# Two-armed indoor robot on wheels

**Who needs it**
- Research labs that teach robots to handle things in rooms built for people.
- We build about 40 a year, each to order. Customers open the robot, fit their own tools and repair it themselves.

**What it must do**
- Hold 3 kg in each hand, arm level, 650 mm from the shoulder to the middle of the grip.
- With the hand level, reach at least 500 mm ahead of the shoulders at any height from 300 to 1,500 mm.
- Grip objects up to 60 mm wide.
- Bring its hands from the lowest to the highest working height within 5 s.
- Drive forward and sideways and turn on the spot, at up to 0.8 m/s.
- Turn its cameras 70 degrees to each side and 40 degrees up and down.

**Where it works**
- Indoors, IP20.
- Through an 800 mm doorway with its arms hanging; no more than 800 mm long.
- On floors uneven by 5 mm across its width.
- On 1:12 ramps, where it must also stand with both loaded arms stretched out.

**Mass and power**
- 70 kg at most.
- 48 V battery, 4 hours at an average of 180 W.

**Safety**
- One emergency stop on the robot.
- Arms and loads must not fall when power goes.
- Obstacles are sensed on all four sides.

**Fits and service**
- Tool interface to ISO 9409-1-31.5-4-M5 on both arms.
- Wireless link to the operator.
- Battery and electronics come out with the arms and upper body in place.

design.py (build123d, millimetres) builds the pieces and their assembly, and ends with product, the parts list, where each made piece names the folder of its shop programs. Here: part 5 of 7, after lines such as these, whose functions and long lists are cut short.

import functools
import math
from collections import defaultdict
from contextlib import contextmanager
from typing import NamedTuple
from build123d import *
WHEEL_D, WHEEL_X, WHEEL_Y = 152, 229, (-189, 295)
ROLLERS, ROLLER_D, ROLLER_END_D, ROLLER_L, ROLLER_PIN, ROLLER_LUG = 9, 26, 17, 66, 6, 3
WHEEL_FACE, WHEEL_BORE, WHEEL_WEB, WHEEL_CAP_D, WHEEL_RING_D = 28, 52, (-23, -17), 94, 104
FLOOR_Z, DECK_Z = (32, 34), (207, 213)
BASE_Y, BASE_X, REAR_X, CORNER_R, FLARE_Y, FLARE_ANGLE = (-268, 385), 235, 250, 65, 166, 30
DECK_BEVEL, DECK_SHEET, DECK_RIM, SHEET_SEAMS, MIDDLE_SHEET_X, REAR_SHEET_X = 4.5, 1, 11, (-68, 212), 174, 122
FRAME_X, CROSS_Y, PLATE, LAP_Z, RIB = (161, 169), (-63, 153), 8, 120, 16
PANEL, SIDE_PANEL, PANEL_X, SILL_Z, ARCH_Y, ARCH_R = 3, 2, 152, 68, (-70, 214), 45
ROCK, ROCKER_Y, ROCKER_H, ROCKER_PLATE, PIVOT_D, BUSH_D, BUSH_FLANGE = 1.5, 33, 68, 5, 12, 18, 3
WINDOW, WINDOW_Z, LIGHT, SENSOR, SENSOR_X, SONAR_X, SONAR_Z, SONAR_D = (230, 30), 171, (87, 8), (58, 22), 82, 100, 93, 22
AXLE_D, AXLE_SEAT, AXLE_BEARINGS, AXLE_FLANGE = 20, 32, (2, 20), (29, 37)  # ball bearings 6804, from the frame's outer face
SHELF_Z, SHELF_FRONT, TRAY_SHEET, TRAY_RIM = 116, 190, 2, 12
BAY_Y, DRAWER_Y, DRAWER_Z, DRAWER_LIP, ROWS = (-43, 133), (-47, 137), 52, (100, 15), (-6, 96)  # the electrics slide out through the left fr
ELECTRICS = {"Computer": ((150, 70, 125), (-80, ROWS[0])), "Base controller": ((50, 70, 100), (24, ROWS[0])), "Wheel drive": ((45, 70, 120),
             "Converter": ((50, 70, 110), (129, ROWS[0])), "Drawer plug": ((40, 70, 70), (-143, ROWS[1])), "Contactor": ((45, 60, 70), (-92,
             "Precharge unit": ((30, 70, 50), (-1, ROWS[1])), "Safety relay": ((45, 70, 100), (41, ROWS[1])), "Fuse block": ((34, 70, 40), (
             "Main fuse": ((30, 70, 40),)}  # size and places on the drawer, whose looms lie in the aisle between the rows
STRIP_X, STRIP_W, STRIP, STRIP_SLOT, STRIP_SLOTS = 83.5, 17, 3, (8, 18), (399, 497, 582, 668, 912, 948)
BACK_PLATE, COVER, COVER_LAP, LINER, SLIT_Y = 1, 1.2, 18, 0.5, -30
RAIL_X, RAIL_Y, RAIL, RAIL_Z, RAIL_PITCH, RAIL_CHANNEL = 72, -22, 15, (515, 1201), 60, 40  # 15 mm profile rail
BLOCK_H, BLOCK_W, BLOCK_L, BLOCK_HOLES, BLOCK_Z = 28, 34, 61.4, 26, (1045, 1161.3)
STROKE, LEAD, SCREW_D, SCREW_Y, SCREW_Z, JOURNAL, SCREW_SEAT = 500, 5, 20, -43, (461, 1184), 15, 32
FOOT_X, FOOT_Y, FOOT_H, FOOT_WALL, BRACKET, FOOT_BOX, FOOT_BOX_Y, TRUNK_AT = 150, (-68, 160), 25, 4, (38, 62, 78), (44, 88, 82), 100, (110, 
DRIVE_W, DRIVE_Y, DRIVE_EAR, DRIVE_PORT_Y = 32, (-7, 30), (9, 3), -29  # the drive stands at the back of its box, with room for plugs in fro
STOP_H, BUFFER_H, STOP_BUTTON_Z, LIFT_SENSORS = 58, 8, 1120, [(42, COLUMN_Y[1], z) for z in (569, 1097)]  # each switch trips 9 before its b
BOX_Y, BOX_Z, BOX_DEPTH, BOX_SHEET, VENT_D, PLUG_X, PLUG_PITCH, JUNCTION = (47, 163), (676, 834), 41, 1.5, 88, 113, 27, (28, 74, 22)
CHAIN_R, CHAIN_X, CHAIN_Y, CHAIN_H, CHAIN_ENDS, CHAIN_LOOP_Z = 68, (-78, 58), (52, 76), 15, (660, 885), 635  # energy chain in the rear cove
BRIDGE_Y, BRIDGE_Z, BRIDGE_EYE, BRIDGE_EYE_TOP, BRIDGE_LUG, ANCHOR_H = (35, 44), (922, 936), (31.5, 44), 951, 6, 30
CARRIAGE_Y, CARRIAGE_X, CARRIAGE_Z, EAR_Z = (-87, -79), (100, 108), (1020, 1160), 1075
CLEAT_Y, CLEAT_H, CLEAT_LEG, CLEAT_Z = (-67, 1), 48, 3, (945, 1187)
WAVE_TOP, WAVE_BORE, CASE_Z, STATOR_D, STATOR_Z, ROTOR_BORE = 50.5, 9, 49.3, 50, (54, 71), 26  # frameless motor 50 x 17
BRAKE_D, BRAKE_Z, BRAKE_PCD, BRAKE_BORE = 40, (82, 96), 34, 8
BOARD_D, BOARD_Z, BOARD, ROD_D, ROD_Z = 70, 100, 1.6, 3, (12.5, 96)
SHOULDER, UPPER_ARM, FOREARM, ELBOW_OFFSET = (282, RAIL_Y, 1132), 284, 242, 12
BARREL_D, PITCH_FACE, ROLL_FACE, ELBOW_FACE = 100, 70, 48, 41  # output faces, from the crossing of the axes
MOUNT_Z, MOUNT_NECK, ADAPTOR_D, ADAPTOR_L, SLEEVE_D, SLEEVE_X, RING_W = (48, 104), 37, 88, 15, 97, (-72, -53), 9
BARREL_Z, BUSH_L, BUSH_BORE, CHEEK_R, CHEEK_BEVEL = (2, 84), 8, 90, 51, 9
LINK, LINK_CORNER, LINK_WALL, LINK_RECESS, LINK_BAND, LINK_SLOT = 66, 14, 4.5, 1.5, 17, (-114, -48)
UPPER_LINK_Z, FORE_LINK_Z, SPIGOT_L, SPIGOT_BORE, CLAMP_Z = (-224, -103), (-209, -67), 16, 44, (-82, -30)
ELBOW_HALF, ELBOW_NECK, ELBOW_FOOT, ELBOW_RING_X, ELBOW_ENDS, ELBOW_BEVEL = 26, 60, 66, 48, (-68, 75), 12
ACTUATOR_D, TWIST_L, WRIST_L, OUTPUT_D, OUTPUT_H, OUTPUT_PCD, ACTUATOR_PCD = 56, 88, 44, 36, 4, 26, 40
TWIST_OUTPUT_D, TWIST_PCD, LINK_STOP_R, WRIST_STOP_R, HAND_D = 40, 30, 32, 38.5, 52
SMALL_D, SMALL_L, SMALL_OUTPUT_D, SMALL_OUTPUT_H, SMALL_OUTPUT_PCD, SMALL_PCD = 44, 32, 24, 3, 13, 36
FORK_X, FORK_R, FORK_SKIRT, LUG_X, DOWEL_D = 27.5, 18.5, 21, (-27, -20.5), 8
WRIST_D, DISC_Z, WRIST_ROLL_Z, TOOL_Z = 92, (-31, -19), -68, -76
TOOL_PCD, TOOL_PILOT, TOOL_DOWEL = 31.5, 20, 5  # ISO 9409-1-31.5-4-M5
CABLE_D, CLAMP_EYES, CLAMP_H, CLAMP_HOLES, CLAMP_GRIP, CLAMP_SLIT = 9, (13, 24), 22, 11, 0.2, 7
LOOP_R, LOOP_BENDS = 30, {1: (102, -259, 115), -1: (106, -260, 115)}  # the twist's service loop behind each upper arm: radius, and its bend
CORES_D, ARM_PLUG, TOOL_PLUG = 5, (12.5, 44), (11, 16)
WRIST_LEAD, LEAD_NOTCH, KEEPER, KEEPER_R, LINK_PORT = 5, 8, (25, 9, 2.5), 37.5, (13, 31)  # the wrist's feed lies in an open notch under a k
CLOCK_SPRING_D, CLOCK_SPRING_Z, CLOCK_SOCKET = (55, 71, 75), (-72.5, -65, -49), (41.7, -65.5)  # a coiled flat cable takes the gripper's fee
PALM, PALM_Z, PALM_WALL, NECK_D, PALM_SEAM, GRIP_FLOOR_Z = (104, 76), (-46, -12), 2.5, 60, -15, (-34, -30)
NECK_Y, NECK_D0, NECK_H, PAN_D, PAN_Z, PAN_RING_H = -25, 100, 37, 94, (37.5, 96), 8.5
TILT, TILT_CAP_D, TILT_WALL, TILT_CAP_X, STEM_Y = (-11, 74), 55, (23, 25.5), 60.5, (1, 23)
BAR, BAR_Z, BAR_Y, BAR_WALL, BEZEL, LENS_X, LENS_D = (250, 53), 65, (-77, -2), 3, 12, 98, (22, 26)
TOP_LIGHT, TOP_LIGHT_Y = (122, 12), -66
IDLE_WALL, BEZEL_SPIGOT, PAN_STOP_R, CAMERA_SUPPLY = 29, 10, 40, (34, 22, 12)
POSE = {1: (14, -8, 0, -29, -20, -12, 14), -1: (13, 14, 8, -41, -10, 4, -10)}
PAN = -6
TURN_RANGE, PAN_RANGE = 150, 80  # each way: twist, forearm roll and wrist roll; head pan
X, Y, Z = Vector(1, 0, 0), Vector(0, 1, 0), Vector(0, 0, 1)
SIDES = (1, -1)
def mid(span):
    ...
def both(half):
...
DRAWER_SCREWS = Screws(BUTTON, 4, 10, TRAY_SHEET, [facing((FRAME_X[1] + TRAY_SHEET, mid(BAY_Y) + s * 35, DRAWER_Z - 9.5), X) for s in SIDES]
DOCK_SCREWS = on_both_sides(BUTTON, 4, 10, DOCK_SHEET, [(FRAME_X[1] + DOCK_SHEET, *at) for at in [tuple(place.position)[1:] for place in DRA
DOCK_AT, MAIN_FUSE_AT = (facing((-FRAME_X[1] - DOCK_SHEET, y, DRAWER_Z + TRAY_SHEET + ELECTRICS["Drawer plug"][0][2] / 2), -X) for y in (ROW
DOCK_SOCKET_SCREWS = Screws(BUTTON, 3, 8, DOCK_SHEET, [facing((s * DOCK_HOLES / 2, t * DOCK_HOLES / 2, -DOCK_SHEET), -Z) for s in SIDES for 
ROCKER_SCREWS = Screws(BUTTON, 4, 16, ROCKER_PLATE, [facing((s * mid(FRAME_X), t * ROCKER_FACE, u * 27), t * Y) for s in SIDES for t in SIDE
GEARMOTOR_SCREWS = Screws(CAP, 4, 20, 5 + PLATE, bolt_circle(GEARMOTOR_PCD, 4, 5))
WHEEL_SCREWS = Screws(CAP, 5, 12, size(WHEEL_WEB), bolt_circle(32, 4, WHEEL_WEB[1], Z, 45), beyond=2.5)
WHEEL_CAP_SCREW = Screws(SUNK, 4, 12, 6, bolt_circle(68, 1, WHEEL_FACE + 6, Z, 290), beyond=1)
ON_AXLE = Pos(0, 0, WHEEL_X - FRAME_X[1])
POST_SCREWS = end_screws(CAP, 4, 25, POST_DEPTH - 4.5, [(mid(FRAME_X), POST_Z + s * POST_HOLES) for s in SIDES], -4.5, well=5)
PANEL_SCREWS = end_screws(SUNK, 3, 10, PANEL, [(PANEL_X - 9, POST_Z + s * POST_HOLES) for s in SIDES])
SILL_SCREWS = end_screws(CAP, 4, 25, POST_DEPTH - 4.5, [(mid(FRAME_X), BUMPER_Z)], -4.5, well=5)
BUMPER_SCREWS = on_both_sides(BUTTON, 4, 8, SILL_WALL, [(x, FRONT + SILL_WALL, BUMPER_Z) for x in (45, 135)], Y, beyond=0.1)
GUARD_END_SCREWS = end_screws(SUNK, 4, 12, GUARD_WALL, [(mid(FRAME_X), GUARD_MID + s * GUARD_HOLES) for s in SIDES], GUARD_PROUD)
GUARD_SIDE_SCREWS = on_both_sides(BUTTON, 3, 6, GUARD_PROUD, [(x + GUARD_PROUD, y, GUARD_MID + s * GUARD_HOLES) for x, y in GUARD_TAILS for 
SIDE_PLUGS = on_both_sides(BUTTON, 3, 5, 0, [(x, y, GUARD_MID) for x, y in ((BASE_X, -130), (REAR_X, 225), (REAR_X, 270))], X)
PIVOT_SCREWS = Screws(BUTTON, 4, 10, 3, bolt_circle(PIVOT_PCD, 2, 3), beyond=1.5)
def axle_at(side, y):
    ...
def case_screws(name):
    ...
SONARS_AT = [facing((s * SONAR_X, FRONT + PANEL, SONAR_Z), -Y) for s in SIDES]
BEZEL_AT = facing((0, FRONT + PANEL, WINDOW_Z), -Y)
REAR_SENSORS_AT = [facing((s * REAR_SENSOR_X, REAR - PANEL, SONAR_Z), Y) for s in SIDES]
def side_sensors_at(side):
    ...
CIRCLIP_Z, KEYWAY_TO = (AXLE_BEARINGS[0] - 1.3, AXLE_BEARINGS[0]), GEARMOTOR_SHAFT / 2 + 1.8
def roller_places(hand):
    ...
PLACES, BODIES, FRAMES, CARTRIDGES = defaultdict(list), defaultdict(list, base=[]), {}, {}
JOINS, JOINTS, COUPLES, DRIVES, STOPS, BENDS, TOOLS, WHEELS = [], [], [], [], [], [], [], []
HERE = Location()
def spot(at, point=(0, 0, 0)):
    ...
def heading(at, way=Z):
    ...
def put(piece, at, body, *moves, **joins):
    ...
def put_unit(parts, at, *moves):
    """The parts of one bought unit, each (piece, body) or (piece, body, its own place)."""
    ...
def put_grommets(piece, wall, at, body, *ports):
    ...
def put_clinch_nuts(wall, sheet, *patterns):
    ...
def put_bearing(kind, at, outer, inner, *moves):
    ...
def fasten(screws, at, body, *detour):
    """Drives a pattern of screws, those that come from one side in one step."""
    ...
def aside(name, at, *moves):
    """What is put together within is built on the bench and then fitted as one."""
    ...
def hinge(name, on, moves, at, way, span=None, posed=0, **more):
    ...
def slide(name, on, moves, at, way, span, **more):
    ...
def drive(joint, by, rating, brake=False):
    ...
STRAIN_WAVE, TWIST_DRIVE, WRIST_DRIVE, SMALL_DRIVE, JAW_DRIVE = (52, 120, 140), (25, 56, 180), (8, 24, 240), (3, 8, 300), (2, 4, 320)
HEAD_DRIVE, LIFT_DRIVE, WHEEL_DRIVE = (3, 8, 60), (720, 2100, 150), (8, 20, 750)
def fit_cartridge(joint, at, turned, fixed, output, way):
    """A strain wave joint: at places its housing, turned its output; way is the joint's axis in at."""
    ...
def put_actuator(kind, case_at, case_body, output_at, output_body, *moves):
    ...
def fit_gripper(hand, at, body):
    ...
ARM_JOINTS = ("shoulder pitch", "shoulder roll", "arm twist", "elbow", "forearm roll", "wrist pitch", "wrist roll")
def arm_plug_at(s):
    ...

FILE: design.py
def fit_arm(s):
    hand, colour = ("left", "Red") if s > 0 else ("right", "Blue")
    pitch, roll, twist, elbow, forearm, wrist_pitch, wrist_roll = POSE[s]
    links = ["carriage"] + [f"{hand} {link}" for link in ("shoulder", "yoke", "upper arm", "elbow fork", "forearm", "wrist", "hand")]
    joints = [None] + [f"{hand} {joint}" for joint in ARM_JOINTS]
    f0 = Pos(s * SHOULDER[0], *SHOULDER[1:])
    f1 = f0 * Rot(pitch, 0, 0)
    f2 = f1 * Rot(0, roll, 0)
    f3 = f2 * Rot(0, 0, twist)
    e3 = f3 * Pos(0, -ELBOW_OFFSET, -UPPER_ARM)
    e4 = e3 * Rot(elbow, 0, 0)
    f5 = e4 * ON_LINK * Rot(0, 0, forearm)
    w5 = f5 * Pos(0, 0, -FOREARM)
    w6 = w5 * Rot(wrist_pitch, 0, 0)
    w7 = w6 * Rot(0, 0, wrist_roll)
    FRAMES[s] = list(zip(links, (f0, f1, f2, f3, e4, f5, w6, w7)))
    in_barrel, outward, in_elbow = facing((0, ROLL_FACE, 0), -Y, s * X), facing((0, 0, 0), s * X), facing((s * ELBOW_FACE, 0, 0), -s * X)
    mount_at, barrel_at, cheek_at = f0 * in_barrel * PITCH_IN_BARREL, f1 * in_barrel, f2 * ROLL_AT

    hinge(joints[1], links[0], links[1], f0, X, both(170), pitch)
    hinge(joints[2], links[1], links[2], f1, Y, (10 * s, -150 * s), roll)
    hinge(joints[3], links[2], links[3], f2, Z, both(TURN_RANGE), twist)
    hinge(joints[4], links[3], links[4], e3, X, (-135, 0), elbow)
    hinge(joints[5], links[4], links[5], f5, Z, both(TURN_RANGE), forearm)
    hinge(joints[6], links[5], links[6], w5, X, both(60), wrist_pitch)
    hinge(joints[7], links[6], links[7], w6, Z, both(TURN_RANGE), wrist_roll)

    for place in sorted((mount_at * place for place in MOUNT_DOWELS), key=lambda place: place.position.Z)[:2]:
        put("Short dowel", place * Pos(0, 0, -4), links[0], -6 * Z, press=f"{hand.title()} side plate-1")
    with aside(f"{hand} shoulder", mount_at, -20 * Z):
        put("Shoulder drum", mount_at, links[0])
        fasten(DRUM_PLUGS, mount_at, links[0])
        fit_cartridge(joints[1], mount_at, barrel_at * PITCH_IN_BARREL, links[0], links[1], -s * Z)
        mount = put("Shoulder mount", mount_at, links[0], 70 * Z)
        fasten(DRUM_SCREWS, mount_at, links[0])
        put_grommets("Split grommet", mount, mount_at, links[0], *MOUNT_PORTS)
        fasten(MOUNT_PLUGS, mount_at, links[0])
        clamp_at = max((mount_at * place for place in MOUNT_CLAMP_AT), key=lambda place: place.position.Z)
        put("Cable clamp", clamp_at, links[0], 5 * X)
        fasten(clamp_screws(clamp_at), HERE, links[0])
    fasten(MOUNT_SCREWS, mount_at, links[0])
    put("Shoulder adaptor", barrel_at * PITCH_IN_BARREL, links[1], -5 * Z)
    fasten(HUB_SCREWS, barrel_at * PITCH_IN_BARREL, links[1])
    with aside(f"{hand} arm", f0, s * 20 * X):
        barrel = put(f"{hand.title()} shoulder barrel", barrel_at, links[1])
        put_grommets("Split grommet", barrel, barrel_at, links[1], *barrel_ports(s))
        fit_cartridge(joints[2], barrel_at, cheek_at, links[1], links[2], -Z)
        fasten(FLANGE_SCREWS, barrel_at, links[1])
        put("Idler bush", barrel_at * Pos(0, 0, BARREL_Z[1] - BUSH_L), links[1], 20 * Z, press=barrel)
        put(f"{colour} shoulder ring", barrel_at * facing((SLEEVE_X[1], 0, ROLL_FACE), -X), links[1], 20 * Z, glue=barrel)
        cheek = put(f"{hand.title()} rear cheek", cheek_at, links[2], -8 * Z)
        fasten(HUB_SCREWS, cheek_at, links[2])
        for place in YOKE_DOWELS:
            put("Yoke dowel", cheek_at * place * Pos(0, 0, -YOKE_DOWEL[1] / 2), links[2], 7 * Z, press=cheek)
        with aside(f"{hand} upper arm", f2, -20 * Y):
            upper_at = f3 * Pos(0, 0, UPPER_LINK_Z[1])
            put("Upper arm link", upper_at, links[3])
            drive(joints[3], put_actuator("Twist actuator", f3 * TWIST_AT, links[3], f2 * TWIST_AT, links[2], (TWIST_L + 5) * Z)[::-1], TWIST_DRIVE, brake=True)
            fasten(link_screws(CASE_SCREWS_Z), upper_at, links[3])
            put("Yoke block", f2, links[2], 5 * Z)
            fasten(TWIST_SCREWS, f2 * TWIST_AT, links[2])
            put(f"{hand.title()} elbow shell", e3, links[3], -18 * Z)
            fasten(link_screws(SPIGOT_L / 2 - UPPER_LINK_L), upper_at, links[3])
            fit_cartridge(joints[4], e3 * in_elbow, e4 * in_elbow, links[3], links[4], -s * Z)
            fasten(FLANGE_SCREWS, e3 * in_elbow, links[3])
            put_grommets("Split grommet", put("Elbow cover", e3 * outward, links[3], -40 * Z), e3 * outward, links[3], *ELBOW_PORTS)
            fasten(ELBOW_COVER_SCREWS, e3 * outward, links[3])
            put("Cable clamp", upper_at * link_clamp_at(1, CLAMP_Z[0]), links[3], 5 * X)
            fasten(clamp_screws(link_clamp_at(1, CLAMP_Z[0])), upper_at, links[3])
        put(f"{hand.title()} front cheek", cheek_at, links[2], 25 * Z)
        fasten(YOKE_SCREWS, cheek_at, links[2])
        fasten(CHEEK_PLUG, cheek_at * Rot(0, 0, 90 - 90 * s), links[2])
        with aside(f"{hand} forearm", e4, s * 110 * X):
            fore_at = f5 * Pos(0, 0, FORE_LINK_Z[1])
            tube = put("Forearm link", fore_at, links[5])
            put("Short dowel", fore_at * LINK_STOPS[s], links[5], 6 * Z, press=tube)
            drive(joints[5], put_actuator("Wrist actuator", f5 * ON_LINK.inverse() * FOREARM_ROLL_AT, links[5], e4 * FOREARM_ROLL_AT, links[4], 50 * Z)[::-1], WRIST_DRIVE, brake=True)
            fasten(link_screws(CASE_SCREWS_Z), fore_at, links[5])
            fork = put(f"{hand.title()} elbow fork", e4, links[4], 5 * Z)
            fasten(OUTPUT_SCREWS, e4 * FOREARM_ROLL_AT, links[4])
            wrist_fork = put("Wrist fork", w5, links[5], -18 * Z)
            fasten(link_screws(SPIGOT_L / 2 - FORE_LINK_L), fore_at, links[5])
            put("Cable clamp", fore_at * link_clamp_at(s, CLAMP_Z[1]), links[5], 5 * X)
            fasten(clamp_screws(link_clamp_at(s, CLAMP_Z[1])), fore_at, links[5])
        fasten(HUB_SCREWS, e4 * in_elbow, links[4])
        put(f"{colour} elbow ring", e4 * outward * Pos(0, 0, ELBOW_RING_X), links[4], 14 * Z, glue=fork)
        put("Cap spacer", e4 * outward, links[4], 16 * Z)
        put("Elbow cap", e4 * outward, links[4], 5 * Z)
        fasten(ELBOW_CAP_SCREW, e4 * outward, links[4])
        fasten(FORK_PLUG, e4 * outward, links[4])
        with aside(f"{hand} wrist", w5, -50 * Z):
            disc = put("Wrist disc", w6, links[6])
            put(f"{colour} wrist ring", w6 * Pos(0, 0, DISC_Z[0] - RING_W), links[6], -10 * Z, glue=disc)
            put("Long dowel", w6 * WRIST_STOP, links[6], -7 * Z, press=disc)
            roll_actuator = put_actuator("Hand actuator", w6 * WRIST_ROLL_AT, links[6], w7 * WRIST_ROLL_AT, links[7], 10 * Z)
            drive(joints[7], roll_actuator, SMALL_DRIVE, brake=True)
            fasten(SMALL_REAR, w6 * WRIST_ROLL_AT, links[6])
            coil_hub, coil_case = put_unit([("Clock spring hub", links[6]), ("Clock spring case", links[7], w7)], w6, -22 * Z)
            JOINS.append([coil_hub, roll_actuator[0], "glue"])
            put_bearing("Wrist bearing", w6 * ALONG_X * Pos(0, 0, LUG_X[0]), links[6], links[5], -6 * Z)
            drive(joints[6], put_unit([("Wrist actuator case", links[6], w6 * WRIST_PITCH_AT), ("Wrist actuator output", links[5], w5 * WRIST_PITCH_AT)], w6, 60 * Z)[::-1], WRIST_DRIVE, brake=True)
            fasten(ACTUATOR_REAR, w6 * WRIST_PITCH_AT, links[6])
            put("Cable keeper", w6 * KEEPER_AT, links[6], 8 * Z)
            fasten(KEEPER_SCREWS, w6 * KEEPER_AT, links[6])
        fasten(FORK_SCREWS, w5 * WRIST_PITCH_AT, links[5])
        for t in SIDES:
            put("Wrist pin", w5 * facing((t * (LINK / 2 - 10), 0, 0), t * X), links[5], 11 * Z, glue=wrist_fork)
        tool_at = w7 * Pos(0, 0, TOOL_Z)
        flange = put("Tool flange", tool_at, links[7], -36 * Z)
        fasten(CLOCK_SCREWS, w7, links[7])
        put("Tool plug", w7 * CLOCK_PORT, links[7], 12 * Z, press=coil_case)
        fasten(SMALL_OUTPUT, w7 * WRIST_ROLL_AT, links[7])
        fasten(CAMERA_MOUNT, tool_at, links[7])
        fasten(LUG_PLUGS, tool_at, links[7])
        put("Tool dowel", tool_at * Pos(TOOL_PCD / 2, 0, -4), links[7], -12 * Z, press=flange)
        put("Gripper adaptor", tool_at, links[7], -10 * Z)
        fasten(TOOL_SCREWS, tool_at, links[7])
        with aside(f"{hand} gripper", tool_at, -15 * Z):
            fit_gripper(hand, tool_at, links[7])
        for t in SIDES:
            fasten(some(PALM_SCREWS, lambda p: t * p.X > 0), tool_at, links[7], Vector(heading(tool_at, t * X)) * 40)
    fasten(SLEEVE_SCREWS, barrel_at * PITCH_IN_BARREL, links[1])
    put("Arm plug", arm_plug_at(s), links[0], 20 * s * X)
    put("Arm band", f2 * ARM_BAND_AT, links[2], 20 * X)


def some(screws, test):
    """Those of a pattern whose seats pass a test."""
    return screws._replace(places=[p for p in screws.places if test(p.position)])


def turned_over(side, z):
    """The right-hand place of a piece that is symmetric about the height z."""
    return HERE if side > 0 else Pos(0, 0, 2 * z) * Rot(0, 180, 0)


def put_in_panel(piece, nut, at, thickness):
    put(piece, at, "base", 50 * Z)
    put(nut, at * Pos(0, 0, -thickness), "base", -50 * Z)


def fit_drawer():
    with aside("electrics", HERE, 360 * X):
        put("Electrics drawer", HERE, "base")
        for name, (_, *places) in ELECTRICS.items():
            for place in places:
                put(name, Pos(*place, DRAWER_Z + TRAY_SHEET), "base", 15 * Z)
                fasten(case_screws(name), Pos(*place, DRAWER_Z + TRAY_SHEET), "base")
    fasten(DRAWER_SCREWS, HERE, "base")


def fit_wheel_drive(side, y, body):
    wheel, at = f"{'front' if y < 0 else 'rear'} {'left' if side > 0 else 'right'} wheel", axle_at(side, y)
    drive(wheel, put_unit([("Gear motor case", body), ("Gear motor shaft", wheel)], at, -31 * Z), WHEEL_DRIVE, brake=True)
    with aside(f"{wheel} axle", at, 28 * Z):
        put("Axle housing", at, body)
        for z, way in zip(AXLE_BEARINGS, (-Z, Z)):
            put_bearing("Axle bearing", at * Pos(0, 0, z), body, wheel, 14 * way)
        axle = put("Wheel axle", at, wheel, 32 * Z)
        put("Circlip", at * Pos(0, 0, CIRCLIP_Z[0] + 0.1), wheel, -6 * Z, snap=axle)
    fasten(GEARMOTOR_SCREWS, at, body)
    hinge(wheel, body, wheel, at, side * Z)


def fit_wheel(side, y):
    wheel, at = f"{'front' if y < 0 else 'rear'} {'left' if side > 0 else 'right'} wheel", axle_at(side, y) * ON_AXLE
    hand = 1 if side * y < 0 else -1  # diagonal wheels share a hand, or the base could not move sideways
    rollers = [(piece, wheel, at * place) for piece in ("Wheel roller", "Roller pin") for place in roller_places(hand)]
    names = put_unit([("Right hand wheel hub" if hand > 0 else "Left hand wheel hub", wheel), *rollers], at, 66 * Z)
    WHEELS.append([wheel, *names[1:1 + ROLLERS]])
    fasten(WHEEL_SCREWS, at, wheel)
    cap = put("Wheel cap", at, wheel, 6 * Z)
    fasten(WHEEL_CAP_SCREW, at, wheel)
    put("Wheel ring", at * Pos(0, 0, WHEEL_FACE), wheel, 8 * Z, glue=cap)


def fit_chassis():
    put("Floor", HERE, "base")
    with aside("rocker", HERE, 30 * Z):
        for s in SIDES:
            put("Rocker end", ROCKER_AT * Rot(0, 0, 90 - 90 * s), "rocker", 10 * Z)
        plates = [put("Rocker plate", ROCKER_AT * Rot(0, 0, 90 - 90 * s), "rocker", 10 * Y) for s in SIDES]
        fasten(ROCKER_SCREWS, ROCKER_AT, "rocker")
        for s, plate in zip(SIDES, plates):
            fit_wheel_drive(s, WHEEL_Y[1], "rocker")
            put("Rocker bush", ROCKER_AT * facing((0, s * ROCKER_FACE, 0), s * Y), "rocker", 7 * Z, press=plate)
            put("Rocker hanger", Pos(0, WHEEL_Y[1] + s * HANGER_Y, 0), "base", s * 10 * Y)
            pivot = ROCKER_AT * facing((0, s * (HANGER_Y + PLATE / 2), 0), s * Y)
            put("Rocker pin", pivot, "base", 18 * Z)
            fasten(PIVOT_SCREWS, pivot, "base")
    frames = []
    for k, s in enumerate(SIDES):
        with aside(f"side frame {k + 1}", HERE, 90 * Z):
            frames.append(put("Side frame", Pos(s * mid(FRAME_X), 0, 0), "base"))
            spring = put("Rocker spring", Pos(s * mid(FRAME_X), WHEEL_Y[1], ROCKER_SPRING_Z), "base", -15 * Z, glue=frames[k])
        BENDS.append([spring, f"Rocker end-{k + 1}"])
    fasten(HANGER_SCREWS, HERE, "base")
    hinge("rocker", "base", "rocker", ROCKER_AT, Y, both(ROCK), holds_by="load")
    STOPS.extend({"joint": "rocker", "at": -s * ROCK, "between": [f"Rocker end-{k + 1}", frames[k]]} for k, s in enumerate(SIDES))
    for piece, y in zip(("Front cross member", "Cross member"), CROSS_Y):
        put(piece, Pos(0, y, 0), "base", 175 * Z)
    fasten(FLOOR_SCREWS, HERE, "base")
    for s in SIDES:
        fit_wheel_drive(s, WHEEL_Y[0], "base")
    put("Battery shelf", HERE, "base", 95 * Z)
    fasten(SHELF_SCREWS, HERE, "base")
    put("Battery socket", SOCKET_AT, "base", 20 * Z)
    fasten(SOCKET_SCREWS, SOCKET_AT, "base")
    with aside("dock", HERE, -20 * X):
        put("Dock plate", HERE, "base")
        for piece, at, screws in (("Drawer socket", DOCK_AT, DOCK_SOCKET_SCREWS), ("Main fuse", MAIN_FUSE_AT, case_screws("Main fuse"))):
            put(piece, at, "base", 10 * Z)
            fasten(screws, at, "base")
    fasten(some(DOCK_SCREWS, lambda p: p.X < 0), HERE, "base")


def fit_panels():
    other_end = Pos(0, FRONT + REAR, 0) * HALF_TURN
    rails = []
    for name, end in (("front sill", HERE), ("rear sill", other_end)):
        with aside(name, end, -10 * Y):
            put("Sill", end, "base")
            rails.append(put("Bumper rail", end, "base", -10 * Y))
            fasten(BUMPER_SCREWS, end, "base")
        for s in SIDES:
            put("Corner post", end * turned_over(s, POST_Z), "base", -25 * Y)
    fasten(SILL_SCREWS, HERE, "base")
    for end, rail in zip((HERE, other_end), rails):
        put("Bumper", end, "base", -10 * Y, snap=rail)
    fasten(POST_SCREWS, HERE, "base")
    with aside("front panel", HERE, -30 * Y):
        panel = put("Front panel", HERE, "base")
        bezel = put("Sensor bezel", BEZEL_AT, "base", -5 * Z, glue=panel)
        put("Base light", BEZEL_AT * Pos(0, 0, -3), "base", -8 * Z, glue=bezel)
        for s, at in zip(SIDES, SONARS_AT):
            put("Obstacle sensor", BEZEL_AT * Pos(s * SENSOR_X, 0, -3), "base", -8 * Z, glue=bezel)
            put("Range sensor", at, "base", -5 * Z, glue=panel)
    put("Battery", HERE, "base", 235 * Y)
    fasten(BATTERY_SCREWS, HERE, "base")
    with aside("rear panel", HERE, 20 * Y):
        panel = put("Rear panel", HERE, "base")
        for at in REAR_SENSORS_AT:
            put("Obstacle sensor", at, "base", -8 * Z, glue=panel)
    fasten(PANEL_SCREWS, HERE, "base")
    for s, hand in zip(SIDES, ("Left", "Right")):
        with aside(f"{hand.lower()} side", HERE, s * 20 * X):
            panel = put(f"{hand} side panel", HERE, "base")
            put_clinch_nuts(panel, SIDE_PANEL, *[some(screws, lambda p: s * p.X > 0) for screws in (GUARD_SIDE_SCREWS, SIDE_PLUGS)])
            for at in side_sensors_at(s):
                put("Obstacle sensor", at, "base", -8 * Z, glue=panel)
        put("Side door", Pos(min(s, 0) * (2 * BASE_X - SIDE_PANEL), 0, 0), "base", s * 20 * X)
        put("Front guard", turned_over(s, GUARD_MID), "base", Vector(20, -20))
        put("Rear guard", turned_over(s, GUARD_MID), "base", Vector(20, 20))
    for screws in (SIDE_SCREWS, GUARD_END_SCREWS, GUARD_SIDE_SCREWS, SIDE_PLUGS):
        fasten(screws, HERE, "base")


def fit_lift_drive():
    screw, nut = put_unit([("Ball screw", "lift screw"), ("Ball nut", "carriage")], ON_SCREW)
    put("Bearing collar", ON_SCREW, "base", -135 * Z)
    for z in reversed(FIXED_BEARINGS_Z):
        put_bearing("Thrust bearing", ON_SCREW * Pos(0, 0, z), "base", "lift screw", -112 * Z)
    put("Bearing block", ON_SCREW, "base", -120 * Z)
    put("Lock nut spacer", ON_SCREW * Pos(0, 0, LOCK_NUT_Z), "lift screw", -95 * Z)
    put("Lock nut", ON_SCREW * Pos(0, 0, LOCK_NUT_Z), "lift screw", -95 * Z)
    fasten(some(COLLAR_SCREWS, lambda p: p.X > 1 or p.Y < -1), ON_SCREW, "base", Vector(45, -45))
    fasten(some(COLLAR_SCREWS, lambda p: p.X < -1 or p.Y > 1), ON_SCREW, "base", Vector(-45, 45))
    put("Coupling", ON_SCREW, "lift screw", -20 * Z)
    for place in POSTS_AT:
        put("Motor post", ON_SCREW * place, "base", -10 * Z)
    put("Motor plate", HERE, "base", -12 * Z)
    servo = put_unit([("Lift servo case", "base"), ("Lift servo shaft", "lift screw")], ON_SCREW, -28 * Z)
    for place in COUPLING_SCREWS_AT:
        put("Coupling set screw", ON_SCREW * place, "lift screw", 30 * Z)
    fasten(SERVO_SCREWS_LIFT, ON_SCREW, "base")
    put("Bearing block cover", ON_SCREW, "base", -5 * Y)
    fasten(BLOCK_COVER_SCREWS, ON_SCREW, "base")
    put("Nut bracket", HERE, "carriage", 152 * Z)
    fasten(NUT_SCREWS, ON_SCREW, "carriage")
    outer, _ = put_bearing("Top bearing", ON_SCREW * Pos(0, 0, SCREW_Z[1]), "base", "lift screw", 27 * Z)
    put("Crossbar", HERE, "base", 46 * Z, glue=outer)
    slide("lift", "base", "carriage", Pos(0, RAIL_Y, SHOULDER[2]), Z, (-STROKE, LIFT_TOP))
    hinge("lift screw", "base", "lift screw", ON_SCREW * Pos(0, 0, SCREW_Z[0]), Z)
    COUPLES.append({"follows": "lift screw", "drive": "lift", "ratio": -360 / LEAD, "between": [screw, nut], "unit": True})
    drive("lift", servo, LIFT_DRIVE, brake=True)

def fit_side_box(cover):
    with aside("side box", HERE, 10 * X):
        put_clinch_nuts(put("Box tray", HERE, "base"), BOX_SHEET, LID_SCREWS)
        for piece, at in zip(("Box plug", "Box plug", "Signal plug", "Network plug"), PLUGS_AT):
            put_in_panel(piece, "Socket nut", at, BOX_SHEET)
        put("Junction block", JUNCTION_AT, "base", 5 * Z)
        fasten(JUNCTION_SCREWS, JUNCTION_AT, "base")
    fasten(TRAY_SCREWS, HERE, "base")
    for x, y in DISTRIBUTION_HOLES:
        put("Board spacer", BOARD_AT * Pos(x, y, BRAKE_Z[1] - BOARD_Z), "base", 40 * Z)
    put("Distribution board", BOARD_AT, "base", 36 * Z)
    fasten(BOARD_SCREWS, HERE, "base")
    with aside("side box lid", HERE, 42 * X):
        lid = put("Box lid", HERE, "base")
        put("Box fan", facing((BOX_X[1] - BOX_SHEET, mid(BOX_Y), mid(BOX_Z)), -X), "base", 10 * Z, glue=lid)
    fasten(LID_SCREWS, HERE, "base")
    for piece, place in zip(("Junction plug", "Junction plug", "Junction plug", "Camera plug"), OUTLETS):
        put(piece, JUNCTION_AT * place, "base", 10 * Z)
    for z in DUCT_Z:
        put("Cable duct", Pos(OUTSIDE, DUCT_Y, z), "base", 10 * X, glue=cover)
    for at, colours in zip(PLUGS_AT, (("Black", "Black"), ("Black", "Yellow"), ("Blue", "Green"), ("Black", "Red"))):
        for z, colour in zip(SLEEVE_Z, colours):
            put(f"{colour} sleeve", Pos(PLUG_X, at.position.Y, z), "base", 20 * X)  # shrunk on its cable beforehand
    put("Cable band", BAND_AT, "base", 20 * X)
    put("Cable clamp", TRUNK_CLAMP_AT, "base", 5 * X)
    fasten(clamp_screws(TRUNK_CLAMP_AT), HERE, "base")


def fit_column():
    with aside("column frame", HERE, 10 * Z):
        fit_lift_drive()
        uprights = [put(f"{hand} upright", HERE, "base", s * 10 * X) for s, hand in zip(SIDES, ("Left", "Right"))]
        fasten(TIE_SCREWS, HERE, "base")
    fasten(PORT_SCREWS, HERE, "base")
    for s, hand, upright_name in zip(SIDES, ("Left", "Right"), uprights):
        turn = Rot(0, 0, 90 - 90 * s)
        put("Channel liner", Pos(s * (INSIDE - LINER / 2), 0, 0), "base", -110 * Y, glue=upright_name)
        put("Face strip", Pos(s * STRIP_X, 0, 0), "base", -5 * Y)
        put("Lift rail", Pos(s * RAIL_X, RAIL_Y, 0) * turn, "base", 22 * X)
        stop = put("Lift stop", Pos(s * RAIL_X, RAIL_Y, STOP_AT.position.Z) * turn, "base", 22 * X)
        put("Lift buffer", facing((s * BUFFER_X, RAIL_Y, BUFFER_Z - BUFFER_H), -Z), "base", s * 20 * X, glue=stop)
        box_at = Pos(s * FOOT_BOX_AT.position.X, FOOT_BOX_Y, FOOT_Z[1])
        with aside(f"{hand.lower()} foot", HERE, s * 10 * X):
            bar = put(f"{hand} foot bar", HERE, "base")
            put_grommets("Grommet", bar, HERE, "base", *TRUNK_PORTS * (s > 0))
            put_grommets("Large grommet", bar, box_at, "base", facing((0, DRIVE_PORT_Y, -FOOT_WALL), -Z))
        put("Foot bracket", turned_over(s, BRACKET_AT.position.Z) * BRACKET_AT, "base", 22 * X)
    put("Lower plate", HERE, "base", -5 * Y)
    for screws in (STRIP_SCREWS, RAIL_SCREWS, STOP_SCREWS, FOOT_SCREWS, BRACKET_BASE_SCREWS, BRACKET_SCREWS, FOOT_PLUGS, FOOT_SIDE_PLUGS, LOWER_PLATE_SCREWS):
        fasten(screws, HERE, "base")
    with aside("back plate", HERE, 70 * Y):
        put("Back plate", HERE, "base")
        for place in LIFT_SENSORS:
            put("Lift sensor", Pos(place), "base", -5 * Y)
            fasten(SENSOR_SCREWS, Pos(place), "base")
    fasten(BACK_SCREWS, HERE, "base")


def fit_rear_cover():
    with aside("rear cover", HERE, 65 * Y):
        cover = put("Rear cover", HERE, "base")
        put_clinch_nuts(cover, COVER, *COVER_NUT_SCREWS)
        for port in COVER_PORTS:
            put("Sheet grommet", port, "base", 5 * Z, snap=cover)
        put_in_panel("Stop button", "Stop button ring", STOP_BUTTON_AT, COVER)
        put("Stop button contacts", STOP_BUTTON_AT, "base", -10 * Z)
        put_in_panel("Reset button", "Socket nut", RESET_AT, COVER)
        put_in_panel("Release button", "Socket nut", RELEASE_AT, COVER)
        put_in_panel("Antenna", "Socket nut", ANTENNA_AT, COVER)
        put_in_panel("Main switch", "Switch nut", SWITCH_AT, COVER)
        put("Main switch contacts", SWITCH_AT, "base", -10 * Z)
        put_in_panel("Charge socket", "Socket nut", INLET_AT, COVER)
        put("Chain anchor", HERE, "base", 10 * X)
        fasten(ANCHOR_SCREWS, HERE, "base")
        for s in SIDES:
            holder, brush = put_unit([("Slot guard", "base", turned_over(s, mid(SLOT_Z))), ("Slot brush", "base", Pos(s * BRUSH_X, 0, 0))], HERE, -10 * Y)
            JOINS.extend([[holder, cover, "glue"], [brush, holder, "glue"]])
            BENDS.append([brush, "Chain bridge-1"])
    fasten(COVER_SCREWS, HERE, "base")
    for s in SIDES:
        box_at = Pos(s * FOOT_BOX_AT.position.X, FOOT_BOX_Y, FOOT_Z[1])
        put("Lift drive" if s > 0 else "Brake chopper", box_at, "base", 5 * Z)
        fasten(DRIVE_SCREWS, box_at, "base")
        put("Foot box", box_at, "base", 80 * Z)
        fasten(FOOT_BOX_SCREWS, box_at, "base")
    fit_side_box(cover)


def fit_carriage():
    for s, hand in zip(SIDES, ("Left", "Right")):
        places = [Pos(s * RAIL_X, RAIL_Y, z) * Rot(0, 0, 90 - 90 * s) for z in BLOCK_Z]
        blocks = [put("Rail block", at, "carriage", (RAIL_Z[1] + BLOCK_L - at.position.Z) * Z) for at in places]
        put(f"{hand} side plate", HERE, "carriage", s * 5 * X)
        for at in places:
            fasten(BLOCK_SCREWS, at, "carriage")
        for z in CLEAT_Z:
            at = turned_over(s, z) * Pos(0, 0, z)
            put("Cleat", at, "carriage", -20 * Y)
            fasten(CLEAT_FRONT_SCREWS, at, "carriage")
            fasten(CLEAT_SIDE_SCREWS, at, "carriage")
        put("Cable clamp", turned_over(s, CLEAT_Z[0]) * CLEAT_CLAMP_AT, "carriage", 5 * X)
        fasten(CLEAT_CLAMP_SCREWS, turned_over(s, CLEAT_Z[0]), "carriage")
        with aside(f"{hand.lower()} cap", HERE, 12 * Z):
            cap = put(f"{hand} side cap", HERE, "base")
            buffer = put("Lift buffer", Pos(s * BUFFER_X, RAIL_Y, CAP_Z[0]), "base", -5 * Z, glue=cap)
        if s > 0:
            STOPS.extend([{"joint": "lift", "at": -STROKE, "between": [blocks[0], "Lift buffer-1"]}, {"joint": "lift", "at": LIFT_TOP, "between": [blocks[1], buffer]}])
    fasten(CAP_SCREWS, HERE, "base")
    with aside("chain bridge", HERE, 10 * Y):
        put("Chain bridge", HERE, "carriage")
        put("Chain anchor", MOVING_END, "carriage", 10 * X)
        fasten(MOVING_END_SCREWS, HERE, "carriage")
    fasten(BRIDGE_SCREWS, HERE, "carriage")
    put("Carriage plate", HERE, "carriage", -5 * Y)
    fasten(EAR_SCREWS, HERE, "carriage")
    fasten(NUT_BRACKET_SCREWS, HERE, "carriage")
    put("Chest plate", HERE, "carriage", -5 * Y)
    fasten(CHEST_SCREWS, HERE, "carriage")


def fit_head():
    pan = HEAD_AT * Rot(0, 0, PAN)
    tilt = pan * ON_TILT
    bar = tilt * BAR_AT
    with aside("neck", HERE, 20 * Z):
        put_grommets("Grommet", put("Neck drum", HEAD_AT, "base"), HEAD_AT, "base", *NECK_PORTS)
        drive("head pan", put_actuator("Small actuator", HEAD_AT * PAN_AT, "base", pan * PAN_AT, "neck", -38 * Z), HEAD_DRIVE)
        fasten(SMALL_FRONT, HEAD_AT * PAN_AT, "base")
        put("Centre cap", HERE, "base", -5 * Z)
        fasten(NECK_SCREWS, HEAD_AT, "base")
    fasten(CENTRE_CAP_SCREWS, HERE, "base")
    fasten(CAP_PLUGS, HERE, "base")
    fasten(NECK_PLUG, HEAD_AT, "base")
    with aside("pan housing", HERE, 8 * Z):
        housing = put("Pan housing", pan, "neck")
        put("Pan ring", pan * Pos(0, 0, PAN_Z[0]), "neck", -12 * Z, glue=housing)
        put("Dowel", pan * PAN_STOP, "neck", -10 * Z, press=housing)
    fasten(SMALL_OUTPUT, pan * PAN_AT, "neck")
    fasten(PAN_PLUG, pan, "neck")
    drive("head tilt", put_actuator("Small actuator", tilt * TILT_AT, "neck", tilt * TILT_AT, "head", -30 * Z), HEAD_DRIVE)
    fasten(SMALL_FRONT, tilt * TILT_AT, "neck")
    put("Head stem", tilt, "head", 45 * Z)
    fasten(SMALL_OUTPUT, tilt * TILT_AT, "head")
    put("Tilt cap", tilt * TILT_AT, "neck", -36 * Z)
    fasten(TILT_CAP_SCREWS, tilt * TILT_AT, "neck")
    put("Idle tilt cap", tilt * HALF_TURN * TILT_AT, "neck", -26 * Z)
    fasten(IDLE_CAP_SCREWS, tilt * HALF_TURN * TILT_AT, "neck")
    with aside("camera bar", bar, 20 * Z):
        shell = put("Head shell", bar, "head")
        put_grommets("Small grommet", shell, bar, "head", HEAD_PORT)
        put("Camera supply", bar * CAMERA_SUPPLY_AT, "head", BAR_DEPTH * Z, glue=shell)
        lenses = [(f"{kind} lens", "head", bar * Pos(x, 0, BEZEL - 3)) for kind, (x, _) in zip(("Depth", "Colour", "Depth", "Projector"), LENSES)]
        put_unit([("Camera module", "head"), *lenses], bar, BAR_DEPTH * Z)
        fasten(CAMERA_SCREWS, bar, "head")
        put("Head light", bar * facing((0, BAR[1] / 2, BAR_Y[0] - TOP_LIGHT_Y), Y), "head", 5 * Z, glue=shell)
        bezel = put("Head bezel", bar, "head", 24 * Z)
        fasten(BEZEL_SCREWS, bar, "head")
        put("Head window", bar * Pos(0, 0, BEZEL - GLASS), "head", 5 * Z, glue=bezel)
    fasten(STEM_SCREWS, bar, "head")
    put("Cable clamp", NECK_CLAMP_AT, "base", 5 * X)
    fasten(clamp_screws(NECK_CLAMP_AT), HERE, "base")
    hinge("head pan", "base", "neck", HEAD_AT, Z, both(PAN_RANGE), PAN)
    hinge("head tilt", "neck", "head", tilt, X, both(45))
    FRAMES["neck"], FRAMES["head"] = pan, tilt


def put_together():
    fit_chassis()
    with aside("deck and column", HERE, 20 * Z):
        deck = put("Deck", HERE, "base")
        for place in STUD_SCREWS.places:
            put("Deck stud", Pos(place.position.X, place.position.Y, DECK_Z[1]), "base", 5 * Z)
        fasten(STUD_SCREWS, HERE, "base")
        fit_column()
        fit_carriage()
        fit_rear_cover()
    fasten(DECK_SCREWS, HERE, "base")
    on_deck = Pos(0, 0, DECK_Z[1])
    put("Front deck sheet", on_deck, "base", 20 * Z, glue=deck)
    put("Middle deck sheet", on_deck, "base", (FOOT_H + 2) * Z, 260 * Y, glue=deck)
    for s in SIDES:
        for piece in ("Corner deck sheet", "Rear deck sheet"):
            put(piece, turned_over(s, DECK_Z[1] + DECK_SHEET / 2) * on_deck, "base", s * 20 * Z, glue=deck)
    fit_drawer()
    fit_panels()
    for s in SIDES:
        for y in WHEEL_Y:
            fit_wheel(s, y)
    fit_head()
    for s in SIDES:
        fit_arm(s)


# ======================================================================== cables
def along(body, at, *points):
    """Points of a cable on one body, each (x, y, z) or (x, y, z, its direction there)."""
    return [(body, Vector(spot(at, p[:3])), Vector(heading(at, p[3])) if len(p) > 3 else None) for p in points]


def on_base(*points):
    return along("base", HERE, *points)


def cable(d, *stretches):
    points, through = sum(stretches, []), []
    for k, (body, point, way) in enumerate(points):
        neighbours = [(points[j + 1][1] - points[j][1]).normalized() for j in (k - 1, k) if 0 <= j < len(points) - 1]
        through.append([body, [round(v, 1) for v in point], [round(v, 3) + 0 for v in way or sum(neighbours, Vector()).normalized()]])
    return {"d": d, "finish": RUBBER, "through": through}


def backward(points):
    return [(body, point, way and -way) for body, point, way in reversed(points)]


def bent(at, radius, angles):
    """Places along a cable that runs toward -z and bends about x by each angle in turn."""
    places = [at]
    for angle in angles:
        steps, centre = math.ceil(abs(angle) / 30), Pos(0, math.copysign(radius, angle), 0)
        for _ in range(steps):
            places.append(places[-1] * centre * Rot(angle / steps, 0, 0) * centre.inverse())
    return places


def into_port(joint, port):
    return along(CARTRIDGES[joint][0], port, (0, 0, 2, -Z), (0, 0, -3, -Z))


def cores(joint, port, k, r=36, low=66):
    """A cable's jacket ends in its grommet; the cores go on round the motor and rise into bus plug k."""
    (body, at), plug = CARTRIDGES[joint], Vector(BUS_PLUGS[k])
    mouth = (at.inverse() * port).position
    start = math.atan2(mouth.Y, mouth.X)
    sweep = math.remainder(math.atan2(plug.Y, plug.X) - start, math.tau)
    steps = math.ceil(abs(sweep) / 0.55)
    arc = [(r * math.cos(start + sweep * n / steps), r * math.sin(start + sweep * n / steps), low + (mouth.Z - low) * max(0, 1 - n / min(2, steps - 1))) for n in range(1, steps)]
    return into_port(joint, port)[1:] + along(body, at, *arc, (plug.X, plug.Y, PLUG_Z, Z))


def joint_leads(body, at):
    """From the driver board to motor and brake."""
    return [cable(3, along(body, at, (*MOTOR_PADS, BOARD_Z, -Z), (*LEAD_HOLE, BRAKE_Z[0], -Z), (*LEAD_HOLE, STATOR_Z[1] + 4, -Z))),
            cable(2, along(body, at, (*BRAKE_PLUG, BOARD_Z - 9, -Z), (*[v * BRAKE_D / 2 / math.hypot(*BRAKE_PLUG) for v in BRAKE_PLUG], BRAKE_Z[0] + 4, -Vector(BRAKE_PLUG))))]


def chain_run(y):
    """The energy chain's loop, which rolls with the lift."""
    fixed, moving = CHAIN_X
    return (on_base((fixed, y, CHAIN_ENDS[0], -Z), (fixed, y, CHAIN_LOOP_Z, -Z), (mid(CHAIN_X), y, CHAIN_LOOP_Z - CHAIN_R, X), (moving, y, CHAIN_LOOP_Z, Z))
            + along("carriage", HERE, (moving, y, CHAIN_ENDS[1], Z)))


def lift_cable(s):
    """From the junction block into the rear cover, through the chain and the bridge's eye to the arm's plug."""
    k, eye, lane = (1 - s) // 2, CARRIAGE_X[1] + CLAMP_EYES[0], mid(CHAIN_Y) - s * CABLE_D / 2
    (x, y, z), port, clamp = (JUNCTION_AT * OUTLETS[1 + k]).position, COVER_PORTS[k].position, CLEAT_CLAMP_AT.position
    across = [(CHAIN_X[1] - 30, lane - 4, clamp.Z + 5, -X)] * (s < 0)
    return (on_base((x, y, z + 26, Z), (port.X + 26, y, port.Z - 27, Z), (port.X - 1, port.Y, port.Z, -X), (CHAIN_X[0] + 40, port.Y, port.Z, -X), (CHAIN_X[0], port.Y, port.Z - 40, -Z),
                    (CHAIN_X[0], lane, CHAIN_ENDS[0] + 45, -Z)) + chain_run(lane)
            + along("carriage", HERE, (CHAIN_X[1], lane, CHAIN_ENDS[1] + ANCHOR_H, Z), *across, (s * (OUTSIDE - 4), mid(BRIDGE_EYE), clamp.Z, s * X), (s * (OUTSIDE + 5), mid(BRIDGE_EYE), clamp.Z, s * X),
                    (s * eye, clamp.Y + 19, clamp.Z, -Y), (s * eye, clamp.Y - 11, clamp.Z, -Y), (s * eye, -48, 970, Z)) + along("carriage", arm_plug_at(s), (0, 0, 0, Z)))

def arm_cables(s):
    """Between their grommets, clamps and band the cables hang free, in a bow or loop behind each joint that is long enough for the joint's whole range."""
    carriage, shoulder, yoke, upper, fork, forearm, wrist, hand = (functools.partial(along, *link) for link in FRAMES[s])
    pitch, roll, elbow = (f"{'left' if s > 0 else 'right'} {ARM_JOINTS[k]}" for k in (0, 1, 3))
    by_height = lambda places: sorted(places, key=lambda place: place.position.Z)
    mount_in, mount_out = by_height(CARTRIDGES[pitch][1] * port for port in MOUNT_PORTS)
    barrel_out, barrel_spur, barrel_in = (CARTRIDGES[roll][1] * port for port in barrel_ports(s))
    elbow_out, elbow_in = by_height(FRAMES[s][3][1] * Pos(0, -ELBOW_OFFSET, -UPPER_ARM) * facing((0, 0, 0), s * X) * port for port in ELBOW_PORTS)
    near, far = (LINK / 2 - LINK_RECESS + eye for eye in CLAMP_EYES)
    upper_clamp, fore_clamp, top_clamp = UPPER_LINK_Z[1] + CLAMP_Z[0], FORE_LINK_Z[1] + CLAMP_Z[1], s * (-PITCH_FACE - MOUNT_CLAMP_Z)
    band_top, band_foot = (FRAMES[s][2][1] * ARM_BAND_AT * Pos(0, 0, z) for z in (10, -10))
    band_and_loop = lambda t: [point for at in (band_top, *bent(band_foot, LOOP_R, LOOP_BENDS[s])) for point in along(FRAMES[s][2][0], at, (t * CABLE_D / 2, 0, 0, -Z))]
    through = lambda x, z: [(x, 0, z + 12, -Z), (x, 0, z - 12, -Z)]
    slot, palm_z, rim_z, bow = FORE_LINK_Z[1] + LINK_SLOT[0], TOOL_Z + PALM_PORT.position.Z, DISC_FLOOR + WRIST_LEAD / 2, 4 if s > 0 else 12
    disc, actuator_end = functools.partial(along, FRAMES[s][6][0], FRAMES[s][6][1] * DISC_TURN), FORE_LINK_Z[1] - WRIST_L - 1
    feeds = [(pitch, CARTRIDGES[pitch][1] * port, k) for port, k in zip(MOUNT_PORTS, (1, 0))] + [(roll, barrel_in, 0), (roll, barrel_out, 1, 33, 61), (roll, barrel_spur, 1, 39, 69)]
    feeds += [(elbow, port, int((CARTRIDGES[elbow][1].inverse() * port).position.Y < 0), 38, 70) for port in (elbow_in, elbow_out)]
    (link_x, link_y), (socket_y, socket_z), plug = LINK_PORT, CLOCK_SOCKET, TOOL_PLUG[1]
    return [
        *[cable(CORES_D, cores(*feed)) for feed in feeds],
        cable(CABLE_D, lift_cable(s)),
        cable(CABLE_D, along("carriage", arm_plug_at(s), (0, 0, ARM_PLUG[1], Z)), along("carriage", HERE, (s * 128, 27, 1066, Z)), into_port(pitch, mount_in)),
        cable(CABLE_D, backward(into_port(pitch, mount_out)), carriage((-s * 156, 52, 56), (-s * 165, 26, 68), (top_clamp - s * 11, 0, 64, s * X), (top_clamp + s * 11, 0, 64, s * X), (-s * 104, 22, 60),
              (-s * 106, 56, 28), (-s * 86, 66, 2, s * X)), shoulder((-s * 66, 56, 22), (-s * 64, 24, 54), (-s * 46, -6, 60)), into_port(roll, barrel_in)),
        cable(CABLE_D, backward(into_port(roll, barrel_out)), shoulder((-s * 44, 38, 48)), yoke((-s * 46, 96, 22), (27 - s * 11, 101, -16), (34, 80, -50)), band_and_loop(-1),
              upper(*through(near, upper_clamp), (near - 14, 40, -226), (-s * 20, 66, -236)), into_port(elbow, elbow_in)),
        cable(CABLE_D, backward(into_port(roll, barrel_spur)), shoulder((-s * 36, 26, 59)), yoke((-s * 35, 98, 28), (33 - s * 10, 112, -5), (43, 85, -50)), band_and_loop(1),
              upper(*through(far, upper_clamp), (far - 10, 36, -232), (14, 84, -250), (-24, 132, -274)), fork((-36, 150, -22), (s * 22 - 10, 100, -32), (s * 57, 52, -38), (s * 60, 16, -60)),
              forearm(*through(s * far, fore_clamp), (s * (far + bow), 6, -170), (s * (far + bow - 2), 18, -228), (s * 38, 46, -230), (s * 14, 58, -192), (0, LINK / 2, slot + 22, -Y), (0, 10, slot + 34))),
        cable(CABLE_D, backward(into_port(elbow, elbow_out)), fork((-s * 20 - 26, 104, 14), (-60, 166, 4), (-46, 152, -40), (s * 10 - 10, 96, -44), (s * 47, 50, -42), (s * 49, 16, -60)),
              forearm(*through(s * near, fore_clamp), (s * (near + bow), 4, -170), (s * (near + bow - 2), 16, -220), (s * 32, 38, -220), (s * 12, 47, -194), (0, LINK / 2, slot + 10, -Y), (0, -4, slot + 30), (0, 0, actuator_end, Z))),
        cable(3, forearm((10, -4, actuator_end, -Z), (0, 10, slot + 34, Y))),
        cable(5, backward(cores(elbow, FRAMES[s][3][1] * facing((0, -6, 50 - UPPER_ARM), Z), 1, 41, 62)), upper((0, 0, UPPER_LINK_Z[1] - TWIST_L - 1, Z))),
        cable(WRIST_LEAD, forearm((0, 10, slot + 34, Y), (-s * 2, LINK / 2 - 4, slot + 32, Y), (-s * 10, 54, slot + 14)), wrist((-s * 2 - 30, 80, 42)),
              disc((0, WRIST_D / 2 + 44, rim_z + 28, -Z), (0, WRIST_D / 2 + 12, rim_z, -Y), (0, WRIST_D / 2, rim_z, -Y), (0, 12, rim_z, -Y))),
        cable(3, wrist((link_x, 16, DISC_Z[1] - 4, Y), (link_x, link_y - 10, DISC_Z[1] - 4, Y), (link_x, link_y, DISC_Z[0] - 2, -Z), (link_x + 9, link_y - 7, -44, Vector(3, -4)), (HAND_D / 2 + 1.5, 2, -44, -Y))),
        cable(3, wrist((-HAND_D / 2 - 1.5, 0, -37, -Y), (-26, -14, -38), (-19, -24, CLOCK_SPRING_Z[2], -Z))),
        cable(WRIST_LEAD, hand((0, socket_y + plug, socket_z, Y), (0, socket_y + plug + (socket_z - palm_z) / 2, (socket_z + palm_z) / 2, -Z), (0, socket_y + plug, palm_z, -Y), (0, PALM[1] / 2 + plug, palm_z, -Y))),
        cable(3, hand((0, PALM[1] / 2 - 6, palm_z, -Y), (0, HAND_D / 2, palm_z, -Y))),
    ]


def box_leads():
    """From the box's plugs and its board to the junction block and the fan."""
    plug = lambda k: on_base((*tuple(PLUGS_AT[k].position)[:2], BOX_Z[0] + 12, Z))
    board, junction = functools.partial(along, "base", BOARD_AT), lambda y: along("base", JUNCTION_AT, (0, y, 0, Z))
    return [*[cable(6, plug(k), board((BOARD_PLUGS["rail"][0] + u, -54, 27), (BOARD_PLUGS["rail"][0] + u / 3, BOARD_PLUGS["rail"][1], 16, -Z))) for k, u in enumerate(both(9))],
            *[cable(5, board((*BOARD_PLUGS[load], 14, Z), (BOARD_PLUGS[load][0] * 0.7 - 5, 60, 21)), junction(y)) for load, y in (("left arm", -12), ("right arm", 0), ("head", 10))],
            *[cable(4, plug(k), board((u, -36, w, Y), (u, 48, w, Y)), junction(y)) for k, u, w, y in ((2, 44, 16, 15), (3, 49, 21, 19))],
            *[cable(1.5, board((BOARD_PLUGS["fan"][0] + u, BOARD_PLUGS["fan"][1], 8, Z), (26 + u, 26, BOX_X[1] - BOX_SHEET - 10 - BOARD_AT.position.X, Z))) for u in both(1.25)]]


def head_cables():
    neck, head, bar = (functools.partial(along, body, at) for body, at in (("neck", FRAMES["neck"]), ("head", FRAMES["head"]), ("head", FRAMES["head"] * BAR_AT)))
    clamp, light_z, result = NECK_CLAMP_AT.position, BAR_Y[0] - TOP_LIGHT_Y - 3, []
    for outlet, lane, eye, port in zip(OUTLETS[::3], (62, 74), CLAMP_EYES, NECK_PORTS):
        x, y, low = (JUNCTION_AT * outlet).position
        result.append(cable(CABLE_D, on_base((x, y, low + 26, Z), (x + 4, y, 950, Z), (x + 4, lane, 1060, Z), (x + 4, lane - 6, 1190, Z), (x + 2 + eye / 4, 24, clamp.Z + eye - 4), (clamp.X + 11, clamp.Y, clamp.Z + eye, -X),
                                             (clamp.X - 11, clamp.Y, clamp.Z + eye, -X)), along("base", HEAD_AT * port, (0, 0, 2, -Z), (0, 0, (SMALL_D - NECK_D0) / 2, -Z))))
    for x, end in ((-1.6, neck((4, 18, TILT_CABLE[1] - 1), (TILT_WALL[0] - 6, *TILT_CABLE, X), (TILT_WALL[1] + 6, *TILT_CABLE, X))),
                   (1.6, neck((-4, 50, 76), (-18, 68, 104)) + head((-32, 50, BAR_Z - 12), (-32, BAR_Y[1] - TILT[0], BAR_Z - 10, -Y), (-32, BAR_Y[0] - TILT[0] + 26, BAR_Z - 10, -Y)))):
        result.append(cable(3, along("base", HEAD_AT, (0, SMALL_D / 2, 6 + x, Y), (-18, 27, 5 + x), (-32 + x, 8, 14, Z), (-18, 28, 23 + x)),
                            neck((x, HEAD_CABLE[1], NECK_H - 6, Z), (x, HEAD_CABLE[1], PAN_Z[0] + 12, Z)), end))
    (x, _, back), (wide, deep, high) = CAMERA_SUPPLY_AT.position, CAMERA_SUPPLY
    return [*result, cable(2, bar((*tuple(HEAD_PORT.position)[:2], back + 8, Z), (0, 0, back + 22), (x - wide / 2, 0, back + high / 2, X))), cable(2, bar((x, 0, back + high, Z), (x, 0, -26, Z))),
            cable(2, bar((0, BAR[1] / 2 - BAR_WALL, light_z, -Y), (8, 20, light_z - 12), (30, 18, back + 20), (x, deep / 2, back + high / 2, -Y)))]


def terminal(name, k=0, dx=0, dy=0):
    (_, _, high), *places = ELECTRICS[name]
    return places[k][0] + dx, places[k][1] + dy, DRAWER_Z + TRAY_SHEET + high


def in_aisle(d, z, *ends):
    """A loom on the drawer between two units, each (name, copy, offset along it), on their faces toward the aisle."""
    bend, spots = 3.2 * d, [terminal(*unit)[:2] for unit in ends]
    way, halves = math.copysign(1, spots[1][0] - spots[0][0]), []
    for (name, *_), (x, y), run in zip(ends, spots, (way, -way)):
        out = math.copysign(1, mid(ROWS) - y)
        face = y + out * ELECTRICS[name][0][1] / 2
        halves.append(on_base((x, face, z, out * Y), (x + run * bend, face + out * bend, z, run * X)))
    return cable(d, halves[0], backward(halves[1]))


def drawer_looms():
    """They join only units on the drawer and its plug, stay below the top of the frame's window, and are made on the bench; each holds both leads."""
    up, down = (lambda *unit: (*terminal(*unit), Z)), (lambda *unit: (*terminal(*unit), -Z))
    flank = lambda name, k, s, dy, z: (terminal(name, k)[0] + s * ELECTRICS[name][0][0] / 2, ROWS[1] + dy, z, -X)
    front = lambda name, k, dx, z: (terminal(name, k, dx)[0], ROWS[0] + ELECTRICS[name][0][1] / 2, z, -Y)
    looms = [(8, 62, ("Drawer plug", 0, -14), ("Fuse block", 0, 8)), (8, 71, ("Drawer plug", 0, -14), ("Fuse block", 0, 8)), (8, 80, ("Drawer plug", 0, -14), ("Wheel drive", 0, 8)),
             (8, 89, ("Drawer plug", 0, -14), ("Wheel drive", 1, 8)), (7, 98, ("Drawer plug", 0, -14), ("Safety relay", 0, 0)), (6, 106, ("Drawer plug", 0, -14), ("Base controller", 0, 0)),
             (7, 114, ("Drawer plug", 0, -14), ("Computer", 0, 50)), (3, 120, ("Converter", 0, -14), ("Safety relay", 0, -6)), (3, 126, ("Safety relay", 0, 14), ("Base controller", 0, -14)),
             (3, 134, ("Safety relay", 0, -16), ("Computer", 0, 50)), (3, 134, ("Base controller", 0, 16), ("Wheel drive", 0, -8)), (3, 140, ("Safety relay", 0, -10), ("Wheel drive", 0, -6)),
             (3, 146, ("Safety relay", 0, 10), ("Wheel drive", 1, -6)), (4, 149, ("Computer", 0, 66), ("Base controller", 0, 6)), (4, 158, ("Converter", 0, 6), ("Computer", 0, 40)),
             (3, 165, ("Wheel drive", 0, -16), ("Wheel drive", 1, 10))]
    runs = [(10, up("Drawer plug", 0, 3, 16), (-109, ROWS[1] + 16, 155, X), down("Contactor", 0, 14, 16)),
            (10, up("Contactor", 0, -10, -14), (-71, ROWS[1] - 14, 155, X), down("Contactor", 1, 3, -14)),
            (10, up("Contactor", 1, -4, 16), (-38, 92, 162), (6, mid(ROWS), 174, X), (96, mid(ROWS), 172, X), (128, 66, 146), down("Fuse block", 0, -6, -8)),
            (3, up("Precharge unit", 0, 0, -14), (-14, 78, 138), down("Contactor", 1, 16, -22)),
            (3, up("Precharge unit", 0, 0, 14), (-14, 114, 138), down("Contactor", 1, 16, 22)),
            *[(3, flank("Safety relay", 0, -1, 4 * k - 2, 144), down("Contactor", k, 16, 4 * k - 2)) for k in (0, 1)],
            *[(4, up("Fuse block", 0, dx, -28), front("Converter", 0, dx + 6, 112)) for dx in (4, 12)],
            (7, up("Fuse block", 0, 8, 18), flank("Wheel drive", 1, 1, 18, 126)),
            (7, up("Fuse block", 0, 8, -16), (116, 52, 128, Vector(-3, -1)), front("Wheel drive", 0, 14, 128))]
    return [*[in_aisle(*loom) for loom in looms], *[cable(d, on_base(*points)) for d, *points in runs]]
